**Background**

Furniture plants still lift boards by hand from a stack onto the infeed of an edge bander or drilling machine. Two people are tied up, and long boards get dropped. We need a two-station panel loading gantry with a vacuum gripper, including the floor conveyor that brings in the stack and the roller table that hands over single panels.

**Goals**

- Handle flat panels 300 to 2,400 mm long, 300 to 1,200 mm wide and 18 to 80 mm thick, up to 60 kg.
- Empty stacks up to 1,000 mm high, down to the last board.
- Put a panel on the table every 15 s.
- Present each panel square, with two edges at a known corner.
- If the mains fails, keep a lifted panel held for at least 5 minutes.

**Constraints**

- The site's lines fix the roller tops: 300 mm above the floor for the stack, 1,060 mm for the table.
- Everything, at any point of its travel, stays within 5.5 x 5.0 m of floor and 5.3 m of height.
- The next machine takes panels sideways, from the table's side away from the stack. That side needs an opening at least 3.4 m wide and 1.9 m high.
- The mass without panels is at most 3,000 kg.
- Supplies are 380 V three-phase, 50 Hz, with 9 kW installed, and air at 0.6 MPa.
- It works indoors in wood dust, 8 hours a day. The site fences the cell.
- We build 60 a year, to order.
- The maker is a steel fabricator with a small machine shop. Its press brake bends up to 1,250 mm, and its largest mill travels 900 mm.

## Design

## What the panels ask

- **Lift.** At 3 m/s², 60 kg pulls on the cups with 60 x 12.8 = 770 N.
- **Off-centre load.** Every panel starts from the table's front corner, so short ones hang far from the ram. A panel of 1,200 x 890 x 80 mm at 700 kg/m³ weighs 60 kg, and its middle lies 0.91 m from the ram: 700 N m.
- **Moving mass.** I estimate 155 kg for the carriage and 165 kg for the ram with its gripper, both to be weighed. With a panel, X moves 380 kg and Z lifts 225 kg.
- **Stack.** 2.4 x 1.2 x 1.0 m at 700 kg/m³ is 2,000 kg.

## Fitting two stations into 5.5 m

| Choice | Taken | Rejected, and why |
|---|---|---|
| Panel direction | Across the main beam, stations 1.66 m apart | Along it: two 2,400 mm stations and 550 mm of columns leave only 150 mm for frames, stops and play |
| Right-hand support | Side beam on two columns | One column under the beam's end stands in the middle of the hand-over opening |
| Ram | One piece | Telescopic: saves height that the room has, and needs a second set of rails and a second belt |
| Drives | Fixed toothed belts | Racks: another line of seats, milled in short lengths, and open grease in wood dust |
| Squaring | Belts push the panel to a fence | Placing by gripper: a stack has 80 mm of play, and two axes can't turn a panel |
| Holding | Separate cups in five zones | One full-length pad leaks wherever a small panel leaves it bare |

The main beam is a 300 x 400 x 8 mm box, 4,190 mm long. With 380 kg in the middle of its 3,885 mm span it sags F L³/48EI = 0.08 mm. The 200 x 250 x 8 mm side beam gives about 0.35 mm with the carriage at the right.

## Straight rails without a long mill

The X rails are 3,440 mm long and the mill travels 900 mm. Their seats are therefore milled as loose lengths of 879 mm, each with a shoulder for the rail. They are clamped to one straightedge, stitch-welded in line and then tapped. The ram's seats are made alike, 719 mm long.

The ram is a 160 mm square tube with 4 mm walls. Its blocks stand 380 mm apart, so 700 N m loads each pair with 1.8 kN. With the ram right down, the tube's bending lowers the gripper's end by about 0.7 mm. The gripper's spine, only 40 mm high, bends more; its sag has yet to be worked out, and may ask for a higher profile.

## Two belt drives

Each belt is clamped at both ends and wraps a 30-tooth, 8 mm pitch pulley between two idlers. One turn moves the axis 240 mm.

| Axis | Needs | Motor and reducer | Belt force, rated / peak | Speed at 3,000 rpm |
|---|---|---|---|---|
| X | 380 x 3 = 1,140 N | 2 kW, 7:1 | 1,110 / 3,310 N | 1.7 m/s |
| Z | 225 x 12.8 = 2,880 N | 3 kW, 15:1 | 3,540 N / limited to 4,400 N | 0.8 m/s |

X passes its rated force only while it accelerates. Both motors carry 16 N m brakes. On Z that holds 6,280 N against a weight of 2,210 N. The belt's teeth bear only 4,400 N, so their load in a stop by brake alone has to be worked out, and a weaker brake fitted if it is higher.

The X switches trip 280 mm before the rubber buffers. I estimate 270 mm for a stop by brake alone, to be tested. On Z, 225 kg at 0.8 m/s brings 72 J, and the damper's 16 mm stroke adds 35 J; the damper takes 115 J. That leaves 8 J for the motor's rotor, which brings more at 3,000 rpm, so its share has to be worked out and a stronger damper chosen.

## Cups for small and large panels

Three rows of fifteen 80 mm cups stand at 165 mm. At -40 kPa a cup holds 200 N. A 60 kg panel covers at least twelve, or 2,400 N: 3.1 times the lift load. A panel of 400 x 1,200 x 80 mm, 27 kg, covers only three: 1.7 times, where lifting practice asks 2. The vacuum switches are therefore set to let such a panel go up only at -60 kPa: 3 x 300 = 900 N, or 2.6 times. Check valves in the sprung stems close the uncovered cups.

Free cups hang 12 mm below the gripped ones. Beside the last 18 mm board they still clear the rollers by 6 mm.

The side beam is also the vacuum reservoir: 184 x 234 x 3,890 mm inside, about 167 litres. The pump has a check valve, and the zone valves are open without current, so a power cut leaves the vacuum on.

## From rollers to a known corner

Nineteen driven rollers run the panel to a stop bar. Seven belts on hinged arms then rise between the rollers and carry it to the fence. Four 32 mm cylinders give 430 N each. A 60 kg panel, 1,200 mm wide and still 80 mm from the fence, asks 590 x 720/1,015 = 420 N of them all, besides the arms. The cross drive's 16 N m at 35 mm pushes with 460 N.

The first roller stands 155 mm from the stop bar, and a panel under 310 mm would tip over it there. A bent steel ledge under the bar, 1 mm lower than the rollers' tops, holds the panel's end. Elsewhere two rollers, 143 mm apart, flank the middle of any panel.

Below, a 0.75 kW gearmotor with 150 N m pulls 3,370 N at the 89 mm rollers. At 5% rolling resistance the stack needs 980 N.

The twenty driven floor rollers stand 190 mm apart. Alone, fewer than three of them may carry a stack below about 570 mm, and below about 380 mm it can tip. Nineteen undriven rollers between them halve the gaps to 95 mm. Their bare axles pass between the chains' runs, and they lie 1 mm lower, so that the driven ones keep their grip. A stack 300 mm long and 1,000 mm high then has a roller at least 150 - 95 = 55 mm from its middle on either side. Less 5 mm for its lean, it tips at 50/500 x 9.81 = 1.0 m/s²; the inverter is set to start and stop it at 0.4 m/s².

## Materials and processes at 60 a year

| Pieces | Material | Process and what it asks |
|---|---|---|
| Columns, beams, ram | S235 | Sawn box and cut plate, welded, painted |
| Rail seats | S235 | Milled loose, welded, tapped |
| Carriage plate | S235, 19 mm | Plasma-cut; guide seats milled after welding |
| Idlers; their pins | 6061-T6; 42CrMo4 | Turned |
| Gripper bars, table sides, fence | 6063-T6 | Profile, sawn and drilled |
| Row carriers | 5052-H32 | Laser-cut, bent |
| Roller brackets | PA6-GF30 | Injection-moulded, 2,280 a year; draft and even walls |
| Carriage covers | ABS | Vacuum-formed, with 3° draft |
| Guards, cabinet | DC01 | Laser-cut, bent; the long guard is split in three for the brake |

Rails, belts, reducers, motors, cups, valves, pump, rollers and cylinders are bought.

## Lines to a moving gripper

The axes' cables leave the cabinet through a sealed frame, climb inside the front column and follow the beam's back to a connector box. The carriage's flexing cables and the air tube plug in there, so a worn one is changed without opening the cabinet. The vacuum hose comes straight from the side beam. One drag chain serves the carriage and a second the ram. Bus nodes on the carriage and gripper keep the line count low.

## Building and servicing it

1. Stand the columns loose, bolt on the side beam and the main beam, level, anchor, then ream and dowel the joints.
2. Fit rails, buffers and carriage, then thread and tension the belts.
3. Bolt the gripper's adapter to the ram. Build the gripper aside, test it for leaks, and screw it to the adapter.
4. Set the conveyors and the cabinet, wire up, and prove both brakes.

For work on the Z belt, the ram is first set down on its stop.

## Check against the brief

| Target | Verdict |
|---|---|
| 60 kg | Met: cups 3.1 times, Z drive 3,540 N for 2,880 N |
| Panel sizes | Met: the shortest stack, 300 mm, is longer than three gaps of the floor rollers, 3 x 95.25 = 286 mm, so at least three lie under it. On the table, fewer than three rollers may carry a panel below about 430 mm, but two flank its middle, or the first roller and the ledge do |
| 1,000 mm stack, to the last board | Met: lips work from 318 mm, the top of an 18 mm board, to 1,810 mm |
| 15 s a panel | To be tested; about 9 s of motion and 2 s for grip and release |
| Two edges at a corner | To be tested |
| 5 minutes without mains | To be tested; it depends on leakage |
| Roller tops | Met: 300 and 1,060 mm |
| Room | Met: about 4,980 x 4,530 mm, and 4,750 mm high with the upper damper pressed home |
| Hand-over opening | Met: 3,770 mm between the feet, 2,110 mm under the beam |
| 3,000 kg | To be weighed: I estimate 2,800 kg, of which the 19 undriven floor rollers are 19 x 10 = 190 kg; the rail brakes and the oil dampers add to it |
| 9 kW | Met: motors 8.5 kW, 24 V supply 0.24 kW, all fed from 380 V three-phase |
| 0.6 MPa air | Met: at that pressure the lift cylinders give 4 x 430 = 1,720 N; the panel asks 420 N, which leaves 1,300 N for the arms, whose weight I estimate at 400 N |
| Dust, 8 h a day | Guide blocks and conveyor rollers are sealed; life to be tested |

Weak spots, of which I can't accept the first two as they are:

- One belt carries the ram. If it breaks, the motor's brake can't hold, and the ram falls with up to 3.5 kJ on a damper made for 115 J. Only the site's fence protects people then. The carriage needs spring-closed brakes that grip both Z rails when the belt breaks; their force, their room beside the ram's catches and the drop before they bite have to be worked out.
- An X buffer takes about 200 J, or 1 m/s. Above that, the switches and the brake must work. At 1.7 m/s the carriage brings 0.5 x 380 x 1.7² = 550 J, so oil dampers must replace the rubber, and stop it within 43 mm, before the left blocks meet their rail stops; the rotor's and the drive's share, and the load on the brackets, have to be worked out.
- The 80 mm idlers bend the belts backwards. This needs high-flex cords, to be confirmed with the belt's maker.
- The roller brackets work near their lasting stress, and need a load test. If they creep or crack in it, their 3.5 mm walls must become thicker.

The model that follows has neither the rail brakes, the oil dampers nor the stronger Z damper yet, and I hold back its release for them.

design.py (build123d, millimetres) builds the pieces and their assembly, and ends with product, the parts list, where each made piece names the folder of its shop programs. Its other words: bodies: what moves as one, the first standing still; joins: how the copies of a body hold; joints: a tree, each at 0 in the pose drawn; after: joints that move first; loose: taken away before the rest moves; stops: copies that meet at the end of a range; couples: gears, screws, belts and cables; followers: pushed along until they touch; cables: drawn only; order: each copy with the way it comes from, and how far; show: about six seconds of the product at work; stands: false if it is held, hung or bolted down; mounted: what a wall, door or bench holds; slings: cloth or cord fast to two bodies; yearly: how many are made in a year; spec: the ratings, loads, sizes and flows of such a product; drives: what moves each axis; tools: tool points with their payload; tolerances: datums, sizes and fits that matter, by piece. Part 1 of 7:

FILE: design.py
"""Two-station panel loading gantry: a belt-driven carriage and ram with a vacuum gripper, a floor conveyor and a roller table."""
from functools import cache
from math import atan2, cos, hypot, pi, radians, sin, tan

from build123d import *


# ---------------------------------------------------------------- stock and standards
T2, T3, T5, T6, T8, T10, T12, T19 = 1.9, 3.04, 4.76, 6.35, 7.94, 9.53, 12.7, 19.05  # sheet and plate gauges
PITCH = {4: 0.7, 5: 0.8, 6: 1, 8: 1.25, 10: 1.5, 12: 1.75, 16: 2, 20: 2.5}
FINE = 1.5  # pitch of the fine threads from M16 to M25
CLEAR = {4: 4.5, 5: 5.5, 6: 6.6, 8: 9, 10: 11, 12: 13.5, 16: 17.5, 20: 22}
CAP_HEAD = {4: (7, 3), 5: (8.5, 4), 6: (10, 5), 8: (13, 6), 10: (16, 8), 12: (18, 10), 16: (24, 14)}  # ISO 4762: head, key
HEX_HEAD = {16: (24, 10)}
BUTTON_HEAD = {5: (9.5, 2.75, 3), 6: (10.5, 3.3, 4), 8: (14, 4.4, 5)}  # ISO 7380: head, height, key
NUT = {6: (10, 5.2), 8: (13, 6.8), 10: (16, 8.4), 16: (24, 14.8)}  # ISO 4032: across flats, height
THIN_NUT = (18, 6)  # ISO 4035 M12
CLINCH = {5: (6.4, 8.7, 2), 6: (8.7, 11, 4)}  # self-clinching nuts: hole, body, height
DOWEL_GRIP = 0.03  # a dowel's fast hole is reamed so much under size
BEARING_D, BEARING_OD, BEARING_W, BEARING_SPLIT = 20, 42, 12, 27  # 6004
BEARING_SEAT = BEARING_OD - 0.02  # N7, in aluminium
KEY_W, KEY_L = 8, 50  # DIN 6885 A 8 x 7

X_RANGE = (-2150, 550)
Z_RANGE = (-785, 785)  # the last 18 mm board of a stack is picked at -767, before the lower limit switch

# ---------------------------------------------------------------- frame; x = 0 and y = 0 are the main beam's left end and front face
BEAM_L, BEAM_W, BEAM_H, BEAM_TOP = 4190, 300, 400, 2800
BOX_WALL, BOX_R = 8, 16
BEAM_BOTTOM, BEAM_MID, BEAM_Y = BEAM_TOP - BEAM_H, BEAM_TOP - BEAM_H / 2, BEAM_W / 2
RIB_X, RIB_PLAY, RIB_PLUG = (400, 1520, 2690, 3840), (3, 6), 18
PAD_L, PAD_W, PAD_OUT = 575, 320, 15
PAD_BOLTS = [(23, y) for y in (-120, -40, 40, 120)] + [(u, y) for u in (440, 540) for y in (-70, 70)]
PAD_DOWELS = [(490, -105), (490, 105)]
PORT_D, JACK_THREAD = 140, 16
HEAD_Z = BEAM_BOTTOM - 2 * T19
COLUMN_X, COLUMN_W, COLUMN_TOP_D, COLUMN_BASE_D = 25, 300, 300, 400
COLUMN_H = HEAD_Z - T19
COLUMN_FOOT, COLUMN_FOOT_Y, COLUMN_ANCHORS = (360, 620), 190, (300, 540)
COLUMN_PORT_Z, COLUMN_PORT, COLUMN_PORT_R = (215, 2200), (140, 120), 30
COLUMN_GUSSET, SADDLE_GUSSET = (165, 335), (290, 230)
SIDE_X, POST_Y = 4060, (-1790, 2350)
SIDE_W, SIDE_H, POST_W, POST_H = 200, 250, 250, 270
SIDE_L = POST_Y[1] - POST_Y[0] - POST_W
POST_Z = 2095
SIDE_COLUMN_H = POST_Z - 3 * T19
FLANGE, FLANGE_BOLTS = (330, 280), [(x, y) for x in (-146, 146) for y in (-115, 0, 115)]
FOOT_W, FOOT_ANCHORS = 370, 310
NIPPLE_Y, NIPPLE_THREAD, NIPPLE_L = (-1270, 520), 24, 55
PUMP_BOLTS = [(x, y) for x in (-102, 102) for y in (-90, 95)]
PUMP_Z = POST_Z + POST_H + T10

# ---------------------------------------------------------------- guides: HGH30 on X, HGH25 on Z
# No machine takes the whole beam or ram, so the seats are milled as loose lengths, clamped by face and shoulder to one straightedge, and stitch-welded to it in line
X_GUIDE = dict(rail=(28, 26), block=(97, 60, 45), under=6, bolts=40, screw=8, deep=10, bore=(14, 12), pitch=80, end=60, length=3440, strip=(40, 12), seats=(-40, 880, 4))
Z_GUIDE = dict(rail=(23, 22), block=(84, 48, 40), under=5.5, bolts=35, screw=6, deep=8, bore=(11, 9), pitch=60, end=20, length=2140, strip=(30, 10), seats=(-10, 720, 3))
SEAT_SHOULDER, SEAT_STOCK, SEAT_GAP, RAIL_STOP_L, RAIL_STOP_H = 3, 4, 1, 36, 25
X_RAIL_X, X_RAIL_Z = 420, (2442, 2758)
X_BLOCKS = [(2720, X_RAIL_Z[0]), (3120, X_RAIL_Z[0]), (2660, X_RAIL_Z[1]), (3180, X_RAIL_Z[1])]
Z_RAIL_Z, Z_RAIL_GAUGE, Z_BLOCK_Z = 1735, 100, (2620, 3000)
BUFFER_Z, BUFFER_Y, BUFFER_D, BUFFER_L = 2605, -62, 80, 70
BUFFER_TIP = (655, 3720)
BUFFER_PITCH, BUFFER_FIRST, BUFFER_ROWS = 55, 38, 66
BUFFER_ANGLE = (175, 100, 10, 100)  # long leg, short leg, wall, width
BUFFER_RIB, BUFFER_STUD = (150, 40), 18
STRIKER, STRIKER_SCREWS = (80, 106), 84
CAM_L, CAM_W, CAM_T, CAM_Z, CAM_X = 350, 50, 8, 2695, (470, 3320)
CAM_SCREWS, CAM_ROW, DOG_SCREWS = (90, 260), 13, (115, 175, 235)
DOG_L, DOG_W, DOG_T, DOG_BORE = 330, 20, 10, (11, 6.5)
TRUNKING, TRUNKING_Z, TRUNKING_X, TRUNKING_L = (100, 60), 2500, (300, 2560), (1900, 1360)  # on the beam's back
CHAIN_BOX, CHAIN_BOX_AT = (130, 300, 84), (2410, 2600)

# ---------------------------------------------------------------- carriage and ram
SKIM = 1  # depth of the milled seats
PLATE_BACK = -X_GUIDE["strip"][1] - X_GUIDE["block"][2] + SKIM
PLATE_FRONT = PLATE_BACK - T19
PLATE_TOP = 3100
CARRIAGE_X = 2920
RAM_X, RAM_W, RAM_WALL, RAM_R, RAM_Z, RAM_L = 2950, 160, 4, 8, 1680, 2255
RAM_BACK = PLATE_FRONT + SKIM - Z_GUIDE["block"][2] - Z_GUIDE["strip"][1]
RAM_Y, RAM_LEFT = RAM_BACK - RAM_W / 2, RAM_X - RAM_W / 2
STOP_Z, STOP_W, STOP_H, BUMPER_D, BUMPER_L = 2820, 46, 45, 40, 42
STOP_L, STOP_SCREWS, STOP_DOWELS, CATCH_W, CATCH_L = 70, 24, [(-13, -22), (13, 22)], 46, 160
CATCH_Z = (STOP_Z - STOP_L / 2 - BUMPER_L - Z_RANGE[1] - CATCH_L, STOP_Z + STOP_L / 2 + BUMPER_L - Z_RANGE[0])
# X trips 280 before each buffer and stays covered into it; from 1.7 m/s the drive stops in 210 and the brake in 270
X_SENSORS = [(x, CAM_Z + CAM_ROW) for x in (2680, 3060)]
# Z trips 60 before the top. Going down, a first switch 135 before the bumper holds the drive to 0.1 m/s (that takes 95), and the limit follows at 10
Z_TRIPS, STOP_REACH = (-60, 10, 135), STOP_L / 2 + BUMPER_L
Z_SENSORS = [(RAM_X, STOP_Z + early + (STOP_REACH if early > 0 else -STOP_REACH)) for early in Z_TRIPS]
SENSOR_GAP, X_SENSOR_L, Z_SENSOR_L = 2, 65, 30  # the gap is half their range; set by thread and lock nut
COVER_IN, COVER_W, COVER_Z, COVER_H = 160, 365, 2396, 700
COVER_BACK, COVER_DEPTH, COVER_WALL, COVER_DRAFT = -110, 180, 3, 3
COVER_TOP_R, COVER_SWEEP_R, COVER_EDGE_R, COVER_SHEET = 105, 350, 10, 5
COVER_POSTS = [(345, 2700), (220, 2510), (200, 3040)]  # from the carriage's middle
COVER_POST_D, BALL_D, BALL_UP, SOCKET_UP = 17, 10, 15.5, 12  # DIN 71803 C10; the ball's middle over its seat, and over the socket's foot
COVER_POST_L = PLATE_FRONT - COVER_BACK + COVER_DEPTH - COVER_WALL - BALL_UP - SOCKET_UP
DUCT_W, DUCT_D, DUCT_L, DUCT_WALL = 80, 90, 1115, 2
DUCT_Y = RAM_Y - 24
GLIDE_T, GLIDE_W, GLIDE_L = 5, 80, 900

# ---------------------------------------------------------------- omega drives: HTD 8M belt, 30-tooth pulley
BELT_W, BELT_BACK, BELT_PITCH, TOOTH_R, TOOTH_H = 50, 2.2, 8, 2.6, 3.4
TOOTH_GAP_R, TOOTH_GAP_H, TOOTH_EASE = 2.65, 3.6, 0.5
PULLEY_TEETH, PULLEY_D, PULLEY_UP, SHAFT_D = 30, 75, 75, 30
SHOE_W, SHOE_T, SHOE_H, SHOE_HEAD, SHOE_GAP, CLAMP_L = 75, 20, 32, 30, 15, 64
SHOE_L, SHOE_RELIEF = SHOE_HEAD + CLAMP_L, 4  # the clamp's threads begin under the grooves
TOOTH_X = range(SHOE_HEAD + BELT_PITCH // 2, SHOE_L, BELT_PITCH)
SHOE_SCREWS = [(SHOE_HEAD + x, y) for x in (10, 32, 54) for y in (-28.1, 28.1)]  # close beside the belt, which they keep in line
CLAMP_Z = SHOE_T + BELT_BACK - 0.2  # the clamp squeezes the belt's back
ANCHOR_L, ANCHOR_W, TENSION_UP = 25, 40, SHOE_T + 1  # the tension screw pulls in line with the belt's cords
IDLER_D, IDLER_W, IDLER_BORE, PIN_FLATS, PIN_BOLT = 80, 52, 36, 46, 16  # the idlers bend the belt backwards, so its cords are the high-flex kind
BELT_TOP = SHOE_T + BELT_BACK
IDLER_UP = BELT_TOP + IDLER_D / 2 - 0.3  # the tensioned belt presses on the idlers
IDLER_OFF = PULLEY_D / 2 + BELT_BACK + IDLER_D / 2
X_BELT_Y, Z_BELT_Y = 55, RAM_BACK - 14
X_PULLEY = (3250, BEAM_TOP + PULLEY_UP)
Z_PULLEY = (RAM_LEFT - PULLEY_UP, 2895)
X_REACH, Z_REACH = X_BELT_Y - PLATE_BACK, PLATE_FRONT - Z_BELT_Y  # from the plate to the belt's middle
X_ANCHORS, Z_ANCHORS = (25, BEAM_L - 25), (1745, RAM_Z + RAM_L + T5)
GEAR_W, GEAR_BOLTS, GEAR_SNOUT, GEAR_NECK, GEAR_UP = 130, 100, 80, 106, 260
GEAR_SEAT = GEAR_SNOUT + 0.04
MOTOR_SPIGOT, MOTOR_PCD, MOTOR_SHAFT = 110, 145, 22  # servo flange 130
X_RATIO, Z_RATIO = 7, 15  # at 3000 rpm and 240 a turn of the pulley: 1.7 and 0.8 m/s

# ---------------------------------------------------------------- drag chains
LINK, END_LINK, CHAIN_W, CHAIN_H, CHAIN_WALL = 78, 40, 100, 65, 1.5
CHAIN_SCREWS = 60
X_CHAIN_Y, ARM_TOP, ARM_W, ARM_H, ARM_L, ARM_WALL = 370, PLATE_TOP - 8, 100, 40, 490, 5
TRAY_L, TRAY_W, TRAY_H, TRAY_X = 900, 140, 70, (348, 1250, 2500)
TRAY_SCREWS = (100, 450, 800)
SHELF_SCREWS = (2570, 2700)

# ---------------------------------------------------------------- gripper
BAR = 40  # slot 8 aluminium profile
PANEL, STACK_L = (300, 2120, 25), 2300
TABLE_TOP = 1060
CUP_D, CUP_H, CUP_PITCH, CUPS, CUP_X = 80, 25, 165, 15, (2790, 2960, 3195)
CUP_Z = TABLE_TOP + PANEL[2]
CUP_Y = [RAM_Y + CUP_PITCH * (k - CUPS // 2) for k in range(CUPS)]
STEM_L, STEM_THREAD = 100, 16
STEM_TRAVEL, STEM_PRESSED = 50, 12  # the cups beside a panel hang 12 lower, clear of the rollers under the thinnest one
PROBE_LEAD = 15  # the feeler's free tip lies so far under the free lips, so that a panel which hangs on them still presses it
SLOT_PLATE, LARGE_WASHER = 38, (24, 8.4, 2)
BAR_Z, BAR_L, VACUUM_BAR_H = CUP_Z + CUP_H + STEM_L, CUP_PITCH * (CUPS - 1) + CUP_D, 50
BAR_TOP = BAR_Z + VACUUM_BAR_H
HOLDER_W, HOLDER_L, HOLDER_H, HOLDER_SCREW, HOLDER_UP = 36, 50, 45, 17, VACUUM_BAR_H - BAR / 2
BAR_X = (CUP_X[0], CUP_X[1] + (HOLDER_W + BAR) / 2, CUP_X[2] + (HOLDER_W + BAR) / 2)
CROSS_OFF, CROSS_X, CROSS_L, CROSS_Z, CROSS_H = 4.5 * CUP_PITCH, 2675, 600, BAR_TOP + 20, 3 * BAR
CARRIER_W, CARRIER_H, CARRIER_D, CARRIER_OFF = 130, 135, 90, 40  # a row's bar lies so far beside its carriers' middle
CARRIER_FEET, CARRIER_GAUGE, CARRIER_BEND, CLAMP_PLATE_W = (28, 72), 32, 7.5, 64
TUBE_BLOCK, TUBE_BLOCK_PORTS = (104, 30, 36), (-40, 0, 40)
SPINE_Z, SPINE_L = CROSS_Z + CROSS_H, 1840
SPINE_TOP = SPINE_Z + BAR
ADAPTER_Z = RAM_Z - 2 * T12
ADAPTER_BOLTS = [(x, y) for x in (-36, 36) for y in (-36, 36)]
CHEEK_TOP, CHEEK_FOOT, CHEEK_SCREWS = 112, 240, (-70, 0, 70)
MANIFOLD_W, MANIFOLD_L, MANIFOLD_OFF = 30, 220, 495
MANIFOLD_PORTS, MANIFOLD_SWITCH, MANIFOLD_SCREWS, SWITCH_THREAD = [30 + 16 * k for k in range(8)], 160, (186, 207), 10
FILTER_OFF, ROW_VALVE_OFF, ROW_SWITCH_OFF = -250, -3.5 * CUP_PITCH, -1.5 * CUP_PITCH
PROBE_OFF = -6.5 * CUP_PITCH  # between the first two cups, where the shortest panel at the stop bar reaches the feeler
FOOT_BOX, FOOT_BOX_AT = (180, 120, 80), (RAM_X + 30, 1592)

# ---------------------------------------------------------------- roller table
TABLE_X, TABLE_Y, TABLE_L = (2385, 3565), -1600, 2800
RAIL_Z, RAIL_TOP, IDLE_TOP, RAIL_WALL = 660, 920, 850, 5
RIB_T, RIB_EDGE, RIB_GROOVE = 16, 15, 3
DRIVE_RIBS, IDLE_RIBS = ((RAIL_Z + RIB_EDGE, (RAIL_Z + RAIL_TOP) / 2, top - RIB_EDGE) for top in (RAIL_TOP, IDLE_TOP))
RAIL_IN, SIDE_MID = (TABLE_X[0] + BAR, TABLE_X[1] - BAR), (TABLE_X[0] + BAR / 2, TABLE_X[1] - BAR / 2)
ROLLER_D, ROLLER_PITCH, ROLLERS = 54, 143, 19
ROLLER_Z, ROLLER_Y = TABLE_TOP - ROLLER_D / 2, [-1405 + ROLLER_PITCH * k for k in range(ROLLERS)]
BAY_Y = [y - ROLLER_PITCH / 2 for y in ROLLER_Y]  # the middle of the gap before each roller
BOOT_W, BOOT_REACH, BOOT_T, BOOT_FOOT_H, BOOT_TOE_R = 50, 46, 16, 36, 9
BOOT_WALL, BOOT_DRAFT, BOOT_BOSS, BOOT_SEAT = 3.5, 1, 16, 5.5
BOOT_RIB_T, BOOT_RIB_GAUGE, BOOT_RIB_END, BOOT_RIB_DRAFT, BOOT_RIB_R = 2, 22, 22, 0.5, 1
BOOT_WELL = [(0, BOOT_SEAT), (7.2, BOOT_SEAT), (8.2, 60), (0, 60)]  # the way of its screw's head
ROLLER_X = (SIDE_MID[0] + BOOT_REACH, SIDE_MID[1] - BOOT_REACH)  # between the brackets
HEAD_D, HEAD_AT, HEAD_L, HEAD_LANES, ROLLER_BELT = 43, 14, 28, (8, 20), (8, 3)  # under the fence
LEG_W, LEG_D, LEG_WALL, LEG_Z, LEG_H, LEG_Y = 100, 120, 5, 140, 670, (-1050, 770)
LEG_X = (RAIL_IN[0] + LEG_W / 2, RAIL_IN[1] - LEG_W / 2)
LEG_SCREWS, LEG_SLOTS, LEG_TAKE_UP = (185, 245), 44, 20  # the foot slides so far each way in the leg's two slots
TIE_BEAM, TIE_BEAM_Z = (80, 250), 520
FENCE_X, FENCE_Z, FENCE_ARM_Y, ARM_BEND = 2425, TABLE_TOP + 6, (-1240, -245, 925), 12
STOP_BAR_X, STOP_BAR_L, STOP_POST_Z = 2350, 1410, 730
LEDGE_TOP, LEDGE_OUT, LEDGE_LIP, LEDGE_WASHERS = TABLE_TOP - 1, 60, 30, 3  # without the ledge, a panel under 310 tips over the first roller at the stop bar
STOP_BAR_Z = LEDGE_TOP + LEDGE_WASHERS * LARGE_WASHER[2]  # dust leaves through the gap under the bar
TABLE_EYE_AT = (2650, BAY_Y[5])  # it sees a panel 800 before the stop bar, and the rollers slow to 3 m/min
PANEL_AT = (2590, TABLE_Y + BAR)

# ---------------------------------------------------------------- cross feed: seven belts on arms that swing up between the rollers, and carry a panel to the fence
SHEAVE_D, SHEAVE_FLANGE, SHEAVE_BED, SHEAVE_RIM, CROSS_BELT = 64, 72, 22, 3, (20, 3)
SHEAVE_HUB, SHEAVE_HUB_D, SHEAVE_SCREW_AT = 29, 36, 22
SCREW_SEAT = (6.1, 3)  # a pulley's set screw stands in this hole of its shaft, and drives like a pin
SIDE_SHAFT_X, SIDE_SHAFT_Z, SIDE_SHAFT_L = SIDE_MID[0], TABLE_TOP + 2 - SHEAVE_D / 2 - CROSS_BELT[1], 2385  # behind the fence, the belts stand 2 over the rollers
ARM_Y = [BAY_Y[k] for k in (0, 1, 2, 4, 7, 11, 15)]  # close together at the stop bar, where the short panels lie
BEARING_Y, BEARING_PLATE_W, BEARING_PLATE_T = [TABLE_Y + 55] + [BAY_Y[k] for k in (3, 8, 10, 16)], 60, 20
BELT_ARM_L, ARM_DROOP, ARM_SHORT = 1300, 4, 45  # between the pulleys; degrees; the profile ends so far before each pulley's middle
ARM_SECTION, ARM_SKIN, ARM_WEB = (SHEAVE_D - 1, 30), 3, 12
ARM_END_W, ARM_END_SCREWS, TAIL_TAKE_UP, BUSH = 46, (70, 115), 8, (24, BEARING_D + 0.04, 10)
LUG_AT, LIFT_BAR_D, LIFT_BAR_WALL = (1015, -62), 25, 3
LIFT_X, LIFT_Z, LIFT_VALVE_Z = 3417, 810, 700
LIFT_BORE, LIFT_STROKE, LIFT_SPIGOT, LIFT_BOLTS, LIFT_PAD_D = 32, 80, 30, 32.5, 28  # ISO 15552; the stroke lifts the arms to half a degree over level
CROSS_MOTOR_Y, TABLE_MOTOR_Y = BAY_Y[9], ARM_Y[4]
BRIDGE_Y = [y for y in ARM_Y[1:] if y != TABLE_MOTOR_Y]
MOUNT_REACH, MOUNT_BOLTS, MOUNT_TAKE_UP, MOUNT_GAP, MOUNT_BEND, TABLE_MOTOR_FOOT = 155, 100, 6, 23, 9, 80

# ---------------------------------------------------------------- floor conveyor
FLOOR_TOP, FLOOR_X, FLOOR_Y, FLOOR_L = 300, (740, 1895), -1870, 3740
CHANNEL_H, CHANNEL_W, CHANNEL_WALL, CHANNEL_Z = 200, 65, 5, 112
IDLE_CHANNEL_H = 180  # its top lies under the rollers' tops, so that a stack of 1200 can overhang it
DRUM_D, DRUMS = 89, 20
DRUM_PITCH = 15 * 12.7  # 48 links of 08B chain on 18 teeth
DRUM_Z, DRUM_Y = FLOOR_TOP - DRUM_D / 2, [FLOOR_Y + 60 + DRUM_PITCH * k for k in range(DRUMS)]
# Undriven rollers halve the gaps for short stacks; they lie 1 lower, so that the driven ones keep their grip
IDLE_DRUM_Z, IDLE_DRUM_Y = DRUM_Z - 1, [y + DRUM_PITCH / 2 for y in DRUM_Y[:-1]]
FLOOR_AXLES = [(y, DRUM_Z) for y in DRUM_Y] + [(y, IDLE_DRUM_Z) for y in IDLE_DRUM_Y]
SPROCKET_TEETH, SPROCKET_D, SPROCKET_X = 18, 78, (14, 38)
SLEEPER, SLEEPER_WALL, SLEEPER_Y = (50, 90), 3, (-1840, -690, 490, 1840)
SLEEPER_BOLTS = (CHANNEL_Z + 20, CHANNEL_Z + 70)
LUG_L, LUG_IN, LUG_W, LUG_HOLE, FOOT_GUSSET = 110, 50, 56, 88, (115, 62)
GUARD_W, GUARD_LIP, GUARD_COMB, GUARD_NOTCH, GUARD_NOSE, GUARD_SCREW_IN = 130, 22, 108, 54, 100, 80
GUARD_X, GUARD_SCREW_X = FLOOR_X[0] - 75, FLOOR_X[0] - 35
FLOOR_MOTOR_Z, FLOOR_MOTOR_X, FLOOR_MOTOR_BOLTS = 112, FLOOR_X[0] + 60, 130
MOTOR_CHAIN_L, MOTOR_TAKE_UP, MOTOR_STAY = 19 * 12.7, 8, (25, 85)  # 56 links, steep enough to pass under the last undriven roller's axle; the motor slides so far each way
FLOOR_MOTOR = (DRUM_Y[-1] - (MOTOR_CHAIN_L**2 - (DRUM_Z - FLOOR_MOTOR_Z) ** 2) ** 0.5, FLOOR_MOTOR_Z)
# The beam slants from over the guard to under the rollers' tops, so that one 18 mm board cuts it; a stack of 1200 has 80 of play between the guard and the far eye
EYE_Y, EYE_Z, EYE_OUT, EYE_SCREWS = -1498, (321, 297), (100, 190), (165, 195)
EYE_SLOT = (285, 335)
STACK_AT, STACK_H = (1165, -1625), 600  # as delivered; the rollers run it back until the eyes clear
STACK_X, TRAVEL_Z = STACK_AT[0] - PANEL_AT[0], 350  # the axes over the stack, and the lift before the carriage runs
BARE_X = STACK_X + PANEL[0] + 25  # over the bare rollers beside the stack, where the ram goes right down
STACK_Z, LEAVE_Z = FLOOR_TOP + STACK_H - TABLE_TOP, 160  # the panel on the stack, and the lift that leaves it there

# ---------------------------------------------------------------- cabinet
CAB_X, CAB_Y, CAB_W, CAB_D, CAB_H, PLINTH_H = -645, -130, 460, 550, 1350, 150
CAB_MID, CAB_BACK, CAB_TOP = CAB_X + CAB_W / 2, CAB_Y + CAB_D, PLINTH_H + CAB_H
PLINTH_TAB, PLINTH_SCREWS, PLINTH_BOLTS = 85, (35, 75, 115), [(x, y) for x in (-200, 200) for y in (80, CAB_D - 80)]
PLINTH_FOOT, PLINTH_ANCHORS = 80, [(x, y) for x in (-168, 168) for y in (100, CAB_D - 100)]
TRIM_RETURN, TRIM_SIDE_SCREWS, ROOF_LIP = 45, 30, 18
EYEBOLTS = [(x, y) for x in (-195, 195) for y in (40, CAB_D - 40)]
TOWER_AT = (160, 110)
SCREEN_AT, SCREEN = (25, 1135), (200, 146)
BUTTON_AT, ESTOP_AT = [(-50 + 50 * k, 1010) for k in range(4)], (25, 950)
LOCK_AT, DOOR_VENT_AT, VENT_W = (38 - CAB_W / 2, 810), (25, 315), 150
HINGE_Z, HINGE_H, HINGE_LEAF = (330, 1320), 56, 22
SEAL_W, SEAL_T, DOOR_GAP = 15, 5, 3.5  # the foam is squeezed by 30%
DOOR_LAP, FRAME_RIM = 2, 22  # the door shuts on a frame that is welded into the cabinet's mouth
SIDE_VENT_AT, ISOLATOR_AT, AIR_AT, GLAND_AT = (CAB_D / 2, 1260), (70, 915), (290, 710), (140, 250)
BACKPLATE, BACKPLATE_Z, STANDOFF_L = (400, 1200), 840, 16
BACKPLATE_SCREWS = [(x, z) for x in (-185, 185) for z in (-585, 585)]
DIN_Z, DIN_L, DUCT_Z = (500, 290, -480), 390, (395, 190, -370)
DRIVE_AT, INVERTER_AT = [(-120, 20), (0, 20)], [(x, -235) for x in (-120, 0, 120)]
RESISTOR_AT, RESISTOR_SIZE = (CAB_D - 76, 650), (110, 400, 100)  # outside on the right wall, so that its heat stays out of the cabinet
RESISTOR_BOLTS, RESISTOR_GLAND = [(x, y) for x in (-38, 38) for y in (-210, 210)], (0, -218, 60)

# ================================================================ modelling aids
PX, NX, PY, NY, PZ, NZ = (1, 0, 0), (-1, 0, 0), (0, 1, 0), (0, -1, 0), (0, 0, 1), (0, 0, -1)
ORIGIN, CUT = (0, 0, 0), Mode.SUBTRACT
ON_BASE = (Align.CENTER, Align.CENTER, Align.MIN)


def place(at, z=PZ, x=None):
    return Location(Plane(at, x_dir=x or (PX if abs(z[0]) < 0.9 else PY), z_dir=z))


def span(size, middle=0):
    return middle - size / 2, middle + size / 2


def square(side):
    return [(x, y) for x in span(side) for y in span(side)]


def at_z(points, z):
    return [(x, y, z) for x, y in points]


def block(xs, ys, zs, r=0, about=Axis.Z, mode=Mode.ADD):
    """A box between limits, with its edges along one axis rounded."""
    low, high = zip(*map(sorted, (xs, ys, zs)))
    box = Solid.make_box(*(b - a for a, b in zip(low, high)), Plane(low))
    add(box.fillet(r, box.edges().filter_by(about)) if r else box, mode=mode)


def bosses(points, way, d, length, mode=Mode.ADD):
    with Locations(*[place(p, way) for p in points]):
        Cylinder(d / 2, length, align=ON_BASE, mode=mode)


def holes(points, way, d, depth):
    bosses(points, way, d, depth, CUT)


def turned(profile, points=(ORIGIN,), way=PZ, mode=Mode.ADD):
    """A body of revolution from (radius, height) corners."""
    body = Solid.revolve(Face(Wire.make_polygon([(r, 0, z) for r, z in profile])), 360, Axis.Z)
    add([body.moved(place(p, way)) for p in points], mode=mode)


def blind_taps(points, way, d, depth, pitch=None, drilled=None):
    """Tapped holes with the tap drill's run-out and point."""
    pitch = pitch or PITCH[d]
    core, floor = round(d - pitch + 0.01, 1) / 2, drilled or depth + 3 * pitch
    turned([(0, 0), (d / 2, 0), (d / 2, depth), (core, depth), (core, floor), (0, floor + 0.6 * core)], points, way, CUT)


def hexagon(flats, heights, mode=Mode.ADD):
    with BuildSketch(Plane.XY.offset(heights[0])) as s:
        RegularPolygon(flats / 2, 6, major_radius=False)
    extrude(s.sketch, heights[1] - heights[0], mode=mode)


def outline(corners, r=0):
    with BuildSketch() as s:
        Polygon(*corners, align=None)
        if r:
            fillet(s.vertices(), r)
    face = s.sketch.face()
    return face if face.normal_at().Z > 0 else -face


def box_section(w, h, wall, r):
    with BuildSketch() as s:
        RectangleRounded(w, h, r)
        RectangleRounded(w - 2 * wall, h - 2 * wall, r - wall, mode=CUT)
    return s.sketch


def slot_section(across, high):
    """Slot 8 profile, so many 40 mm modules across and high, with solid cores for tapped holes."""
    slot = [(-4.1, 1), (-4.1, -4.3), (-10, -4.3), (-10, -6.5), (-4.5, -12), (4.5, -12), (10, -6.5), (10, -4.3), (4.1, -4.3), (4.1, 1)]
    w, h = BAR * across, BAR * high
    xs, ys = ([BAR * (k - (n - 1) / 2) for k in range(n)] for n in (across, high))
    mouths = [Location((x, s * h / 2), 90 - 90 * s) for x in xs for s in (1, -1)] + [Location((s * w / 2, y), -90 * s) for y in ys for s in (1, -1)]
    with BuildSketch() as s:
        RectangleRounded(w, h, 3)
        with Locations(*mouths):
            Polygon(*slot, align=None, mode=CUT)
        with GridLocations(w - 10, h - 10, 2, 2):
            Circle(2.5, mode=CUT)
        for x in xs[1:]:
            with Locations((x - BAR / 2, 0)):
                RectangleRounded(14, 31, 3, mode=CUT)
        for y in ys[1:]:
            with Locations((0, y - BAR / 2)):
                RectangleRounded(31, 14, 3, mode=CUT)
    return s.sketch


def flange(start, end, t, height, r=None):
    """Bends a leg up from the edge of a sheet that lies on z = 0; the sheet is on the left of start to end, and the leg's outside stands r + t beyond the edge."""
    r, along = r or t, Vector(*end) - Vector(*start)
    out = along.normalized().cross(Vector(PZ))
    with BuildSketch(Plane(Vector(*start), x_dir=out, z_dir=-along)) as s:
        with Locations((0, r + t)):
            Circle(r + t)
            Circle(r, mode=CUT)
        Rectangle(r + t, r + t, align=Align.MIN, mode=Mode.INTERSECT)
        with Locations((r, r + t)):
            Rectangle(t, height - r - t, align=Align.MIN)
    extrude(s.sketch, along.length, dir=along.normalized())


# ================================================================ the parts list, filled in beside each piece
S235, DC01, C45, CRMO, FREE_STEEL = "mild steel S235", "steel DC01", "steel C45", "alloy steel 42CrMo4", "free-cutting steel 11SMnPb30"
AL_PROFILE, AL_BAR = "aluminium 6063-T6", "aluminium 6061-T6"
WHITE, GREY, LIGHT_GREY, BLACK, ORANGE = "#f1f1f3 paint", "#4d4c63 paint", "#8d8c9b paint", "#17171f paint", "#e2670f paint"
ZINC, ALU, NYLON = "zinc steel", "aluminium", "#17171f plastic"
PIECES, AT, BODY, SCREWS = {}, {}, {}, {}


def listed(name, entry, places, body):
    """body: one name for all copies, or a name for each."""
    PIECES[name], AT[name] = entry, list(places)
    BODY[name] = [body] * len(AT[name]) if isinstance(body, str) else list(body)


def made(name, material, finish, places, body="frame", **more):
    listed(name, {"folder": name.lower().replace(" ", "_"), "material": material, "finish": finish, **more}, places, body)


def bought(name, sold_as, finish, places, body="frame", **more):
    listed(name, {"bought": sold_as, "finish": finish, **more}, places, body)


def screws(name, d, length, places, body="frame", standard="ISO4762", finish="blackened steel"):
    SCREWS[name] = (standard, d, length)
    bought(name, f"{standard} M{d}x{length}", finish, places, body)


def sensor_nuts(name, places, body="frame"):
    bought(name, "ISO4035 M12x1", "nickel", places, body)


def heads(frames, points, way=PZ):
    """Places at the given points of each frame; a screw's head looks along way."""
    return [frame * place(p, way) for frame in frames for p in points]


def thread(d, at, way, depth, male=False, pitch=None):
    return {"male": male, "d": d, "pitch": pitch or PITCH[d], "from": list(at), "to": [a + depth * w for a, w in zip(at, way)]}


def threads(d, points, way, depth):
    return [thread(d, p, way, depth) for p in points]


# ================================================================ standard parts
@cache
def make_screw(standard, d, length):
    tip = [(0, -length), (d / 2 - 0.6, -length), (d / 2, 0.6 - length), (d / 2, 0)]
    with BuildPart() as p:
        if standard == "ISO4762":
            head, key = CAP_HEAD[d]
            turned(tip + [(head / 2, 0), (head / 2, 0.9 * d), (0.45 * head, d), (0, d)])
            hexagon(key, (0.45 * d, d), CUT)
        elif standard == "ISO4017":
            turned(tip + [(0, 0)])
            hexagon(HEX_HEAD[d][0], (0, HEX_HEAD[d][1]))
        elif standard == "ISO7380":
            head, high, key = BUTTON_HEAD[d]
            turned(tip + [(head / 2, 0), (head / 2, 0.15 * high), (0.4 * head, 0.65 * high), (0.24 * head, high), (0, high)])
            hexagon(key, (0.35 * high, high), CUT)
        else:
            turned(tip + [(0, 0)])
            hexagon(d / 2, (-0.5 * d, 0), CUT)
    return p.part


@cache
def make_nut(d, flats, high):
    with BuildPart() as p:
        hexagon(flats, (0, high))
        holes([ORIGIN], PZ, d, high)
    return p.part


@cache
def make_clinch_nut(d):
    hole, body, high = CLINCH[d]
    with BuildPart() as p:
        turned([(d / 2, -0.9), (hole / 2, -0.9), (hole / 2, 0), (body / 2, 0), (body / 2, high), (d / 2, high)])
    return p.part


@cache
def make_grommet(hole, wall):
    """z = 0 is the wall's outside."""
    r = hole / 2
    with BuildPart() as p:
        turned([(r - 2, 2), (r + 3, 2), (r + 3, 0), (r, 0), (r, -wall), (r + 3, -wall), (r + 3, -wall - 2), (r - 2, -wall - 2)])
    return p.part


@cache
def make_oblong_grommet(size, r, wall):
    with BuildPart() as p:
        for grow, heights in ((10, (-wall - 3, -wall)), (0, (-wall, 0)), (10, (0, 3))):
            block(*(span(s + grow) for s in size), heights, r + grow / 2)
        block(*(span(s - 8) for s in size), (-wall - 3, 3), r - 4, mode=CUT)
    return p.part


@cache
def make_ring(outside, inside, high):
    with BuildPart() as p:
        turned([(inside / 2, 0), (outside / 2, 0), (outside / 2, high), (inside / 2, high)])
    return p.part


def make_bearing_inner():
    return make_ring(BEARING_SPLIT, BEARING_D, BEARING_W)


def make_bearing_outer():
    return make_ring(BEARING_OD, BEARING_SPLIT + 0.2, BEARING_W)


def glands(w, h, d):
    return [(x, -h / 2 - 12, d / 2 - 8) for x in (-w / 3, 0, w / 3)]


@cache
def make_junction_box(w, h, d, gauge):
    """A lidded box on z = 0, with two tapped bushes in its floor and cable glands in one side."""
    with BuildPart() as p:
        block(span(w), span(h), (0, d - 14), 8)
        block(span(w - 3), span(h - 3), (d - 14, d - 12), 7)
        block(span(w), span(h), (d - 12, d), 8)
        holes([(x, y, d) for x in span(w - 20) for y in span(h - 20)], NZ, 8, 3)
        if gauge:
            holes([(x, 0, 0) for x in gauge], PZ, 5, 12)
        bosses(glands(w, h, d), PY, 18, 12)
    return p.part


@cache
def make_end_cap(across, high):
    # Its pegs have crush ribs, drawn as 0.1 of oversize
    with BuildPart() as p:
        block(span(BAR * across), span(BAR * high), (0, 4), 3)
        bosses([(x, y, 0) for x in span(BAR * across - 10) for y in span(BAR * high - 10)], NZ, 5.1, 8)
    return p.part


@cache
def make_barrel_sensor(d, length):
    """A threaded barrel; it senses toward +z, from z = 0."""
    with BuildPart() as p:
        turned([(0, 0), (d / 2, 0), (d / 2, -length), (d / 4, -length), (d / 4, -length - 6), (0, -length - 6)])
    return p.part


# ================================================================ columns
COLUMN_MID = COLUMN_X + COLUMN_W / 2
COLUMN_LEAN = atan2(COLUMN_BASE_D - COLUMN_TOP_D, COLUMN_H)
PAD_ENDS = [((-PAD_OUT, BEAM_Y), PX), ((BEAM_L + PAD_OUT, BEAM_Y), NX)]
HEADS = [place((*at, HEAD_Z), PZ, way) for at, way in PAD_ENDS]
POSTS = [place((SIDE_X, y, 0)) for y in POST_Y]
COLUMN_BOLTS = [(x, y) for x in span(COLUMN_ANCHORS[0]) for y in span(COLUMN_ANCHORS[1])]
COLUMN_JACKS = [(x, y) for x in span(COLUMN_ANCHORS[0] - 120) for y in span(COLUMN_ANCHORS[1])]
SIDE_JACKS = [(x, 0) for x in span(FOOT_ANCHORS)] + [(0, y) for y in span(FOOT_ANCHORS)]
COLUMN_PORTS = [(0, z - T19) for z in COLUMN_PORT_Z]


@cache
def make_column_foot():
    with BuildPart() as p:
        with BuildSketch():
            RectangleRounded(*COLUMN_FOOT, 10)
        extrude(amount=T19)
        holes(at_z(COLUMN_BOLTS, 0), PZ, CLEAR[20], T19)
        holes(at_z(COLUMN_JACKS, 0), PZ, JACK_THREAD, T19)  # for levelling screws, which come out after grouting
    return p.part


@cache
def make_column_side():
    with BuildPart() as p:
        extrude(outline([(0, 0), (COLUMN_BASE_D, 0), (COLUMN_TOP_D, COLUMN_H), (0, COLUMN_H)]), T8)
    return p.part


@cache
def make_column_front():
    with BuildPart() as p:
        with BuildSketch():
            Rectangle(COLUMN_W - 2 * T8, COLUMN_H, align=(Align.CENTER, Align.MIN))
        extrude(amount=T8)
    return p.part


@cache
def make_column_back():
    with BuildPart() as p:
        with BuildSketch():
            Rectangle(COLUMN_W - 2 * T8, (COLUMN_H - T8 * sin(COLUMN_LEAN)) / cos(COLUMN_LEAN), align=(Align.CENTER, Align.MIN))
            with Locations(*COLUMN_PORTS):
                RectangleRounded(*COLUMN_PORT, COLUMN_PORT_R, mode=CUT)  # the cables go in and out here, and so does a hand
        extrude(amount=T8)
    return p.part


@cache
def make_pad(tapped):
    """One half of a beam joint: eight M16 bolts, and two 12 mm dowels whose holes are reamed through both halves once the frame stands bolted."""
    with BuildPart() as p:
        with BuildSketch():
            RectangleRounded(PAD_L, PAD_W, 10, align=(Align.MIN, Align.CENTER))
        extrude(amount=T19)
        holes(at_z(PAD_BOLTS, 0), PZ, 16 if tapped else CLEAR[16], T19)
        holes(at_z(PAD_DOWELS, 0), PZ, 12 - DOWEL_GRIP if tapped else 12, T19)
    return p.part


def make_head_plate():
    return make_pad(False)


def make_beam_pad():
    return make_pad(True)


@cache
def make_gusset(reach, drop):
    with BuildPart() as p:
        extrude(outline([(15, 0), (reach, 0), (reach, -12), (12, -drop), (0, -drop), (0, -15)]), T8)
    return p.part


def make_column_gusset():
    return make_gusset(*COLUMN_GUSSET)


def make_saddle_gusset():
    return make_gusset(*SADDLE_GUSSET)


@cache
def make_side_column(length=SIDE_COLUMN_H):
    with BuildPart() as p:
        extrude(box_section(POST_W, POST_W, BOX_WALL, BOX_R), length)
    return p.part


@cache
def make_side_foot():
    with BuildPart() as p:
        with BuildSketch():
            RectangleRounded(FOOT_W, FOOT_W, 10)
            Circle(PORT_D / 2, mode=CUT)  # grout and vent hole
        extrude(amount=T19)
        holes(at_z(square(FOOT_ANCHORS), 0), PZ, CLEAR[20], T19)
        holes(at_z(SIDE_JACKS, 0), PZ, JACK_THREAD, T19)  # for levelling screws
    return p.part


@cache
def make_post_flange(tapped=False):
    with BuildPart() as p:
        with BuildSketch():
            RectangleRounded(*FLANGE, 10)
            Circle(PORT_D / 2, mode=CUT)
        extrude(amount=T19)
        holes(at_z(FLANGE_BOLTS, 0), PZ, 12 if tapped else CLEAR[12], T19)
    return p.part


def make_column_flange():
    return make_post_flange(True)


@cache
def make_floor_anchor(d=20, grip=T19):
    """What stands above the floor: stud, washer and nut."""
    r, washer, top = d / 2, grip + 0.15 * d, 4 * d
    with BuildPart() as p:
        turned([(0, 0), (r, 0), (r, grip), (1.85 * r, grip), (1.85 * r, washer), (r, washer), (r, top - 2), (r - 2, top), (0, top)])
        hexagon(1.5 * d, (washer, washer + 0.9 * d))
    return p.part


@cache
def make_dowel():
    with BuildPart() as p:
        turned([(3, 12), (3, 0), (5.5, 0), (6, 0.5), (6, 33), (5, 35), (0, 35), (0, 12)])
    return p.part


made("Column foot", S235, GREY, [place((COLUMN_MID, COLUMN_FOOT_Y, 0))])
made("Column side", S235, GREY, [place((x, 0, T19), PX) for x in (COLUMN_X, COLUMN_X + COLUMN_W - T8)])
made("Column front", S235, GREY, [place((COLUMN_MID, T8, T19), NY)])
made("Column back", S235, GREY, [place((COLUMN_MID, COLUMN_BASE_D, T19 + T8 * sin(COLUMN_LEAN)), (0, -cos(COLUMN_LEAN), -sin(COLUMN_LEAN)))])
bought("Column grommet", "oblong rubber grommet 140 x 120", "black rubber", heads(AT["Column back"], at_z(COLUMN_PORTS, T8)), material="rubber EPDM")
made("Head plate", S235, GREY, HEADS[:1])
made("Column gusset", S235, GREY, [place((COLUMN_X + COLUMN_W, y, HEAD_Z), NY) for y in (T8 + 10, COLUMN_TOP_D - 10)])
made("Side foot", S235, GREY, POSTS)
made("Side column", S235, GREY, heads(POSTS, [(0, 0, T19)]))
made("Column flange", S235, GREY, heads(POSTS, [(0, 0, POST_Z - 2 * T19)]))
bought("Floor anchor", "M20 wedge anchor with nut and washer", ZINC, heads(AT["Column foot"], at_z(COLUMN_BOLTS, 0)) + heads(POSTS, at_z(square(FOOT_ANCHORS), 0)), material="steel")


# ================================================================ side beam and pump
SIDE_Y0 = POST_Y[0] + POST_W / 2


@cache
def make_side_beam():
    with BuildPart() as p:
        extrude(Plane.XZ * box_section(SIDE_W, SIDE_H, BOX_WALL, BOX_R), -SIDE_L)
        holes([(0, y - SIDE_Y0, SIDE_H / 2) for y in NIPPLE_Y], NZ, NIPPLE_THREAD, BOX_WALL)
    return p.part


def make_beam_post():
    return make_side_column(POST_H)


@cache
def make_post_cap(pump=False):
    with BuildPart() as p:
        with BuildSketch():
            RectangleRounded(POST_W, POST_W, BOX_R)
        extrude(amount=T10)
        if pump:
            holes(at_z(PUMP_BOLTS, 0), PZ, 8, T10)
    return p.part


def make_pump_seat():
    return make_post_cap(True)


def make_saddle_plate():
    return make_pad(False)

@cache
def make_hose_nipple():
    with BuildPart() as p:
        turned([(0, -10), (NIPPLE_THREAD / 2, -10), (NIPPLE_THREAD / 2, 0), (16, 0), (16, NIPPLE_L), (0, NIPPLE_L)])
        hexagon(36, (0, 14))
        holes([(0, 0, -10)], PZ, 18, NIPPLE_L + 10)
    return p.part


PUMP_INLET, PUMP_PIPE, PUMP_GLAND = (0, 55, 258), 215, (-110, 160, 38)


@cache
def make_vacuum_pump():
    """Motor toward +y; inlet filter and check valve on top."""
    with BuildPart() as p:
        block(span(230), (-105, 110), (0, 8), 8)
        block(span(120), (-95, 230), (8, 24))
        block(span(170), (-20, 350), (20, 190), 28, Axis.Y)
        block(span(150), (-30, -20), (28, 182), 24, Axis.Y)
        block(span(176), (-170, -30), (18, 192), 16, Axis.Y)
        for z in range(58, 160, 14):
            for x in (-85, 85):
                block(span(8, x), (-10, 270), (z, z + 6), mode=CUT)
        block((-128, -80), (105, 215), (60, 165), 10, Axis.X)
        block((-131, -128), (125, 195), (100, 140), 4, Axis.X)
        bosses([PUMP_GLAND], PZ, 22, 22)
        holes([PUMP_GLAND], PZ, 11, 12)
        turned([(0, 0), (22, 0), (22, 14), (15, 14), (15, 30), (42, 34), (42, 96), (47, 96), (47, 108), (0, 112)], [(0, PUMP_INLET[1], 188)])
        turned([(0, 0), (15, 0), (15, 70), (21, 70), (21, 130), (16, 130), (16, PUMP_PIPE), (0, PUMP_PIPE)], [PUMP_INLET], PY)
        turned([(0, 0), (30, 0), (30, 14), (17, 14), (17, 34), (0, 34)], [(-35, -170, 125)], NY)
        turned([(0, 0), (32, 0), (32, 20), (27, 20), (27, 16), (0, 16)], [(42, -170, 85)], NY)
        holes(at_z(PUMP_BOLTS, 0), PZ, CLEAR[8], 8)
    return p.part


made("Side beam", S235, WHITE, [place((SIDE_X, SIDE_Y0, HEAD_Z - SIDE_H / 2))])
made("Beam post", S235, WHITE, heads(POSTS, [(0, 0, POST_Z)]))
made("Post flange", S235, WHITE, heads(POSTS, [(0, 0, POST_Z - T19)]))
made("Pump seat", S235, WHITE, heads(POSTS[:1], [(0, 0, POST_Z + POST_H)]))
made("Post cap", S235, WHITE, heads(POSTS[1:], [(0, 0, POST_Z + POST_H)]))
made("Saddle plate", S235, WHITE, HEADS[1:], folder="head_plate")
made("Saddle gusset", S235, WHITE, [place((SIDE_X - SIDE_W / 2, y, HEAD_Z), PY, NX) for y in (10, BEAM_W - 10 - T8)])
screws("Post bolt", 12, 35, heads(POSTS, at_z(FLANGE_BOLTS, POST_Z)))
bought("Hose nipple", "hose fitting M24x1.5 with bonded seal and ferrule", "brass", [place((SIDE_X, y, HEAD_Z)) for y in NIPPLE_Y], material="brass", threads=[thread(NIPPLE_THREAD, ORIGIN, NZ, 10, True, 1.5)])
bought("Vacuum pump", "dry vane vacuum pump 380 V 2.2 kW with inlet filter, check valve and gauge", LIGHT_GREY, heads(POSTS[:1], [(0, 0, PUMP_Z)]), material="aluminium", grams=42000)
screws("Pump screw", 8, 20, heads(AT["Vacuum pump"], at_z(PUMP_BOLTS, 8)))


# ================================================================ main beam
def link_points(start, links):
    """The pins of a drag chain, from (length, heading) of each link."""
    points = [start]
    for length, heading in links:
        points.append((points[-1][0] + length * cos(radians(heading)), points[-1][1] + length * sin(radians(heading))))
    return points


X_LINKS = [(END_LINK, 180)] + [(LINK, 180)] * 8 + [(LINK, 180 - 32 * k) for k in range(1, 6)] + [(LINK, 6.5)] * 17 + [(LINK, 0), (END_LINK, 0)]
Z_LINKS = [(END_LINK, 90)] + [(LINK, 90)] * 5 + [(LINK, 90 - 22.5 * (k + 0.5)) for k in range(8)] + [(LINK, -90)] * 9 + [(END_LINK, -90)]
X_PINS, Z_PINS = link_points((0, 0), X_LINKS), link_points((0, 0), Z_LINKS)
ARM_X = 2920
X_CHAIN_AT = (ARM_X + END_LINK / 2 - X_PINS[-1][0], ARM_TOP + CHAIN_H / 2 - X_PINS[-1][1])
Z_CHAIN_AT = (RAM_LEFT - GLIDE_T - CHAIN_H / 2 - Z_PINS[-1][0], PLATE_TOP + 12)
TRAY_Z = X_CHAIN_AT[1] - CHAIN_H / 2 - T3
TRAY_BOLTS = [(x + u, TRAY_Z + TRAY_H + 25) for x in TRAY_X for u in TRAY_SCREWS]
BUFFER_FACE = (BUFFER_TIP[0] - BUFFER_L, BUFFER_TIP[1] + BUFFER_L)
BUFFER_HOLES = [(x + s * (BUFFER_FIRST + BUFFER_PITCH * k), z) for x, s, ks in zip(BUFFER_FACE, (-1, 1), (range(-3, 6), range(5))) for k in ks for z in span(BUFFER_ROWS, BUFFER_Z)]
TRUNKING_HOLES = (0.05, 0.35, 0.65, 0.95)  # shares of its length
TRUNKING_SCREWS = [(x + share * length, TRUNKING_Z) for x, length in zip(TRUNKING_X, TRUNKING_L) for share in TRUNKING_HOLES]
CHAIN_BOX_BOLTS = [(x, y) for x in span(CHAIN_BOX[0] - 50) for y in span(CHAIN_BOX[1] + 20)]
CAM_BOLTS, DOG_BOLTS = ([(x + u, CAM_Z + row) for x in CAM_X for u in us] for us, row in ((CAM_SCREWS, -CAM_ROW), (DOG_SCREWS, CAM_ROW)))
PUMP_PORT, PUMP_HOLE = (SIDE_X - 40, BEAM_BOTTOM + 32), 22


@cache
def make_main_beam():
    with BuildPart() as p:
        extrude(Plane.YZ.offset(T8) * box_section(BEAM_W, BEAM_H, BOX_WALL, BOX_R), BEAM_L - 2 * T8)
        front = lambda points: [(x, -BEAM_Y, z - BEAM_MID) for x, z in points]
        back = lambda points: [(x, BEAM_Y, z - BEAM_MID) for x, z in points]
        holes(front(BUFFER_HOLES), PY, 8, BOX_WALL)
        holes(front(CAM_BOLTS + DOG_BOLTS), PY, 6, BOX_WALL)
        holes(front([PUMP_PORT]), PY, PUMP_HOLE, BEAM_W)
        holes(back(TRAY_BOLTS), NY, 8, BOX_WALL)
        holes(back(TRUNKING_SCREWS + [(CHAIN_BOX_AT[0] + x, CHAIN_BOX_AT[1] + z) for x, z in CHAIN_BOX_BOLTS]), NY, 5, BOX_WALL)
        holes(front([(x + T8 / 2, z) for x in RIB_X for z in X_RAIL_Z]), PY, RIB_PLUG, BOX_WALL)  # plug welds for the ribs, under the rail seats
        holes([(x + T8 / 2, y, -BEAM_H / 2) for x in RIB_X for y in span(BEAM_W - 100)], PZ, RIB_PLUG, BOX_WALL)  # and from below
    return p.part


@cache
def make_beam_rib():
    """Slides in with play, past the tube's seam, and is welded where it lies: on the bottom and against the front wall."""
    wide, high = BEAM_W - 2 * BOX_WALL - RIB_PLAY[0], BEAM_H - 2 * BOX_WALL - RIB_PLAY[1]
    with BuildPart() as p:
        with BuildSketch() as s:
            Rectangle(wide, high)
            chamfer(s.vertices(), 12)
            SlotOverall(260, 160, rotation=90, mode=CUT)
            with Locations((0, high / 2), (wide / 2, 0)):
                Circle(15, mode=CUT)
        extrude(amount=T8)
    return p.part


@cache
def make_beam_cap():
    with BuildPart() as p:
        with BuildSketch():
            RectangleRounded(BEAM_W, BEAM_H, BOX_R)
        extrude(amount=T8)
    return p.part


def rail_holes(guide):
    return [(x, 0) for x in range(guide["end"], guide["length"], guide["pitch"])]


def rail_seat(guide):
    """One length. It is tapped after welding, with the rail as the template; the rail is pushed against the shoulder as it is screwed down."""
    (w, t), (first, length, _) = guide["strip"], guide["seats"]
    with BuildPart() as p:
        block((0, length - SEAT_GAP), span(w), (0, t))
        block((0, length - SEAT_GAP), (-w / 2, -guide["rail"][0] / 2), (t, t + SEAT_SHOULDER))
        holes([(x, 0, 0) for x in range((guide["end"] - first) % guide["pitch"], length, guide["pitch"])], PZ, guide["screw"], t)
    return p.part


def seats_under(guide, rails):
    first, length, count = guide["seats"]
    return heads(rails, [(first + length * k, 0, -guide["strip"][1]) for k in range(count)])


def rail_section(guide, play=0):
    (w, h), waist = guide["rail"], 3
    half = [(w / 2 - 1, -play), (w / 2, 1), (w / 2, 0.3 * h), (w / 2 - waist, 0.3 * h + waist), (w / 2 - waist, 0.7 * h - waist), (w / 2, 0.7 * h), (w / 2, h - 2), (w / 2 - 2, h + play)]
    return Plane.YZ * outline([(y + play, z) for y, z in half] + [(-y - play, z) for y, z in reversed(half)])


def guide_rail(guide):
    with BuildPart() as p:
        extrude(rail_section(guide), guide["length"], dir=PX)
        holes(at_z(rail_holes(guide), 0), PZ, CLEAR[guide["screw"]], guide["rail"][1])
        holes(at_z(rail_holes(guide), guide["rail"][1]), NZ, *guide["bore"])
    return p.part


def guide_block(guide):
    """Steel body, end caps with wipers, and a grease nipple; z = 0 is the rail's seat."""
    length, w, h = guide["block"]
    with BuildPart() as p:
        block(span(length - 26), span(w), (guide["under"], h))
        block(span(length), span(w - 2), (guide["under"], h - 1.5))
        bosses([(length / 2, 0, h - 8)], PX, 7, 8)
        extrude(rail_section(guide, 0.08), length, both=True, mode=CUT)
        holes(at_z(square(guide["bolts"]), h), NZ, guide["screw"], guide["deep"])
    return p.part


def block_threads(guide):
    return threads(guide["screw"], at_z(square(guide["bolts"]), guide["block"][2]), NZ, guide["deep"])


def rail_screws(guide, rails):
    return heads(rails, at_z(rail_holes(guide), guide["rail"][1] - guide["bore"][1]))


@cache
def make_x_rail_seat():
    return rail_seat(X_GUIDE)


@cache
def make_x_rail():
    return guide_rail(X_GUIDE)


@cache
def make_x_block():
    return guide_block(X_GUIDE)


@cache
def make_rail_stop():
    """Keeps the blocks on their rail while the buffer is off."""
    with BuildPart() as p:
        block(span(RAIL_STOP_L), span(X_GUIDE["rail"][0]), (0, RAIL_STOP_H))
        holes([ORIGIN], PZ, CLEAR[8], RAIL_STOP_H)
    return p.part


BUFFER_BOLTS = [(BUFFER_FIRST + BUFFER_PITCH * k, y) for k in range(3) for y in span(BUFFER_ROWS)]


@cache
def make_buffer_bracket():
    long, short, wall, width = BUFFER_ANGLE
    with BuildPart() as p:
        block((0, long), span(width), (0, wall))
        block((0, wall), span(width), (0, short))
        holes(at_z(BUFFER_BOLTS, 0), PZ, CLEAR[8], wall)
        holes([(0, 0, -BUFFER_Y)], PX, 12, wall)
    return p.part


@cache
def make_buffer_rib():
    """With it the bracket bears 20 kN. The buffer is full at about 200 J, or 1 m/s; the switches and the brake take the rest of the speed."""
    long, high = BUFFER_RIB
    with BuildPart() as p:
        extrude(outline([(0, 0), (long, 0), (long, 8), (40, high), (0, high)]), T12)
    return p.part


@cache
def make_buffer():
    with BuildPart() as p:
        turned([(0, -BUFFER_STUD), (6, -BUFFER_STUD), (6, 0), (BUFFER_D / 2, 0), (BUFFER_D / 2, 12), (32, 34), (20, 58), (10, BUFFER_L), (0, BUFFER_L)])
    return p.part


@cache
def make_cam_rail():
    with BuildPart() as p:
        block((0, CAM_L), span(CAM_W), (0, CAM_T))
        for y in (-21, -5, 5, 21):
            block((0, CAM_L), span(4, y), (CAM_T - 3, CAM_T), mode=CUT)
        holes([(u, -CAM_ROW, 0) for u in CAM_SCREWS] + [(u, CAM_ROW, 0) for u in DOG_SCREWS], PZ, CLEAR[6], CAM_T)
    return p.part


@cache
def make_switch_dog():
    """x = 0 is the cam rail's end."""
    with BuildPart() as p:
        block(span(DOG_L, CAM_L / 2), span(DOG_W), (0, DOG_T))
        holes([(u, 0, 0) for u in DOG_SCREWS], PZ, CLEAR[6], DOG_T)
        holes([(u, 0, DOG_T) for u in DOG_SCREWS], NZ, *DOG_BORE)
    return p.part


@cache
def make_chain_tray():
    """Its tall wall lies against the beam; the last two holes take the chain's fixed end."""
    with BuildPart() as p:
        block((0, TRAY_L), (2 * T3, TRAY_W - 2 * T3), (0, T3))
        flange((0, 2 * T3), (TRAY_L, 2 * T3), T3, TRAY_H + 40)
        flange((TRAY_L, TRAY_W - 2 * T3), (0, TRAY_W - 2 * T3), T3, TRAY_H)
        holes([(u, 0, TRAY_H + 25) for u in TRAY_SCREWS], PY, CLEAR[8], T3)
        holes([(X_CHAIN_AT[0] - END_LINK / 2 - TRAY_X[1], y, 0) for y in span(CHAIN_SCREWS, X_CHAIN_Y - BEAM_W)], PZ, CLINCH[5][0], T3)
    return p.part


TRUNKING_WALL = 1.2
TRUNKING_SLOT, TRUNKING_WASHER = 14, (15, 5.3, 1.2)  # the slots' length, and the DIN 9021 M5 that bridges each


@cache
def make_trunking(length):
    """Lies on its back, open toward +z; the lid clips over its two beads. Its floor is slotted, and lets the PVC grow along the steel."""
    (w, d), t = TRUNKING, TRUNKING_WALL
    half = [(w / 2, 0), (w / 2, d - 5), (w / 2 + 0.6, d - 5), (w / 2, d), (w / 2 - t, d), (w / 2 - t, t)]
    with BuildPart() as p:
        extrude(Plane.YZ * outline(half + [(-y, z) for y, z in reversed(half)]), length, dir=PX)
        with BuildSketch():
            with Locations(*[(share * length, 0) for share in TRUNKING_HOLES]):
                SlotOverall(TRUNKING_SLOT, CLEAR[5])
        extrude(amount=t, mode=CUT)
    return p.part


@cache
def make_trunking_lid(length):
    (w, d), t = TRUNKING, TRUNKING_WALL
    half = [(w / 2 + 0.6, d), (w / 2 + 0.6, d - 5), (w / 2, d - 5), (w / 2 + 0.6, d - 9), (w / 2 + 0.6 + t, d - 9), (w / 2 + 0.6 + t, d + t)]
    with BuildPart() as p:
        extrude(Plane.YZ * outline(half + [(-y, z) for y, z in reversed(half)]), length, dir=PX)
    return p.part
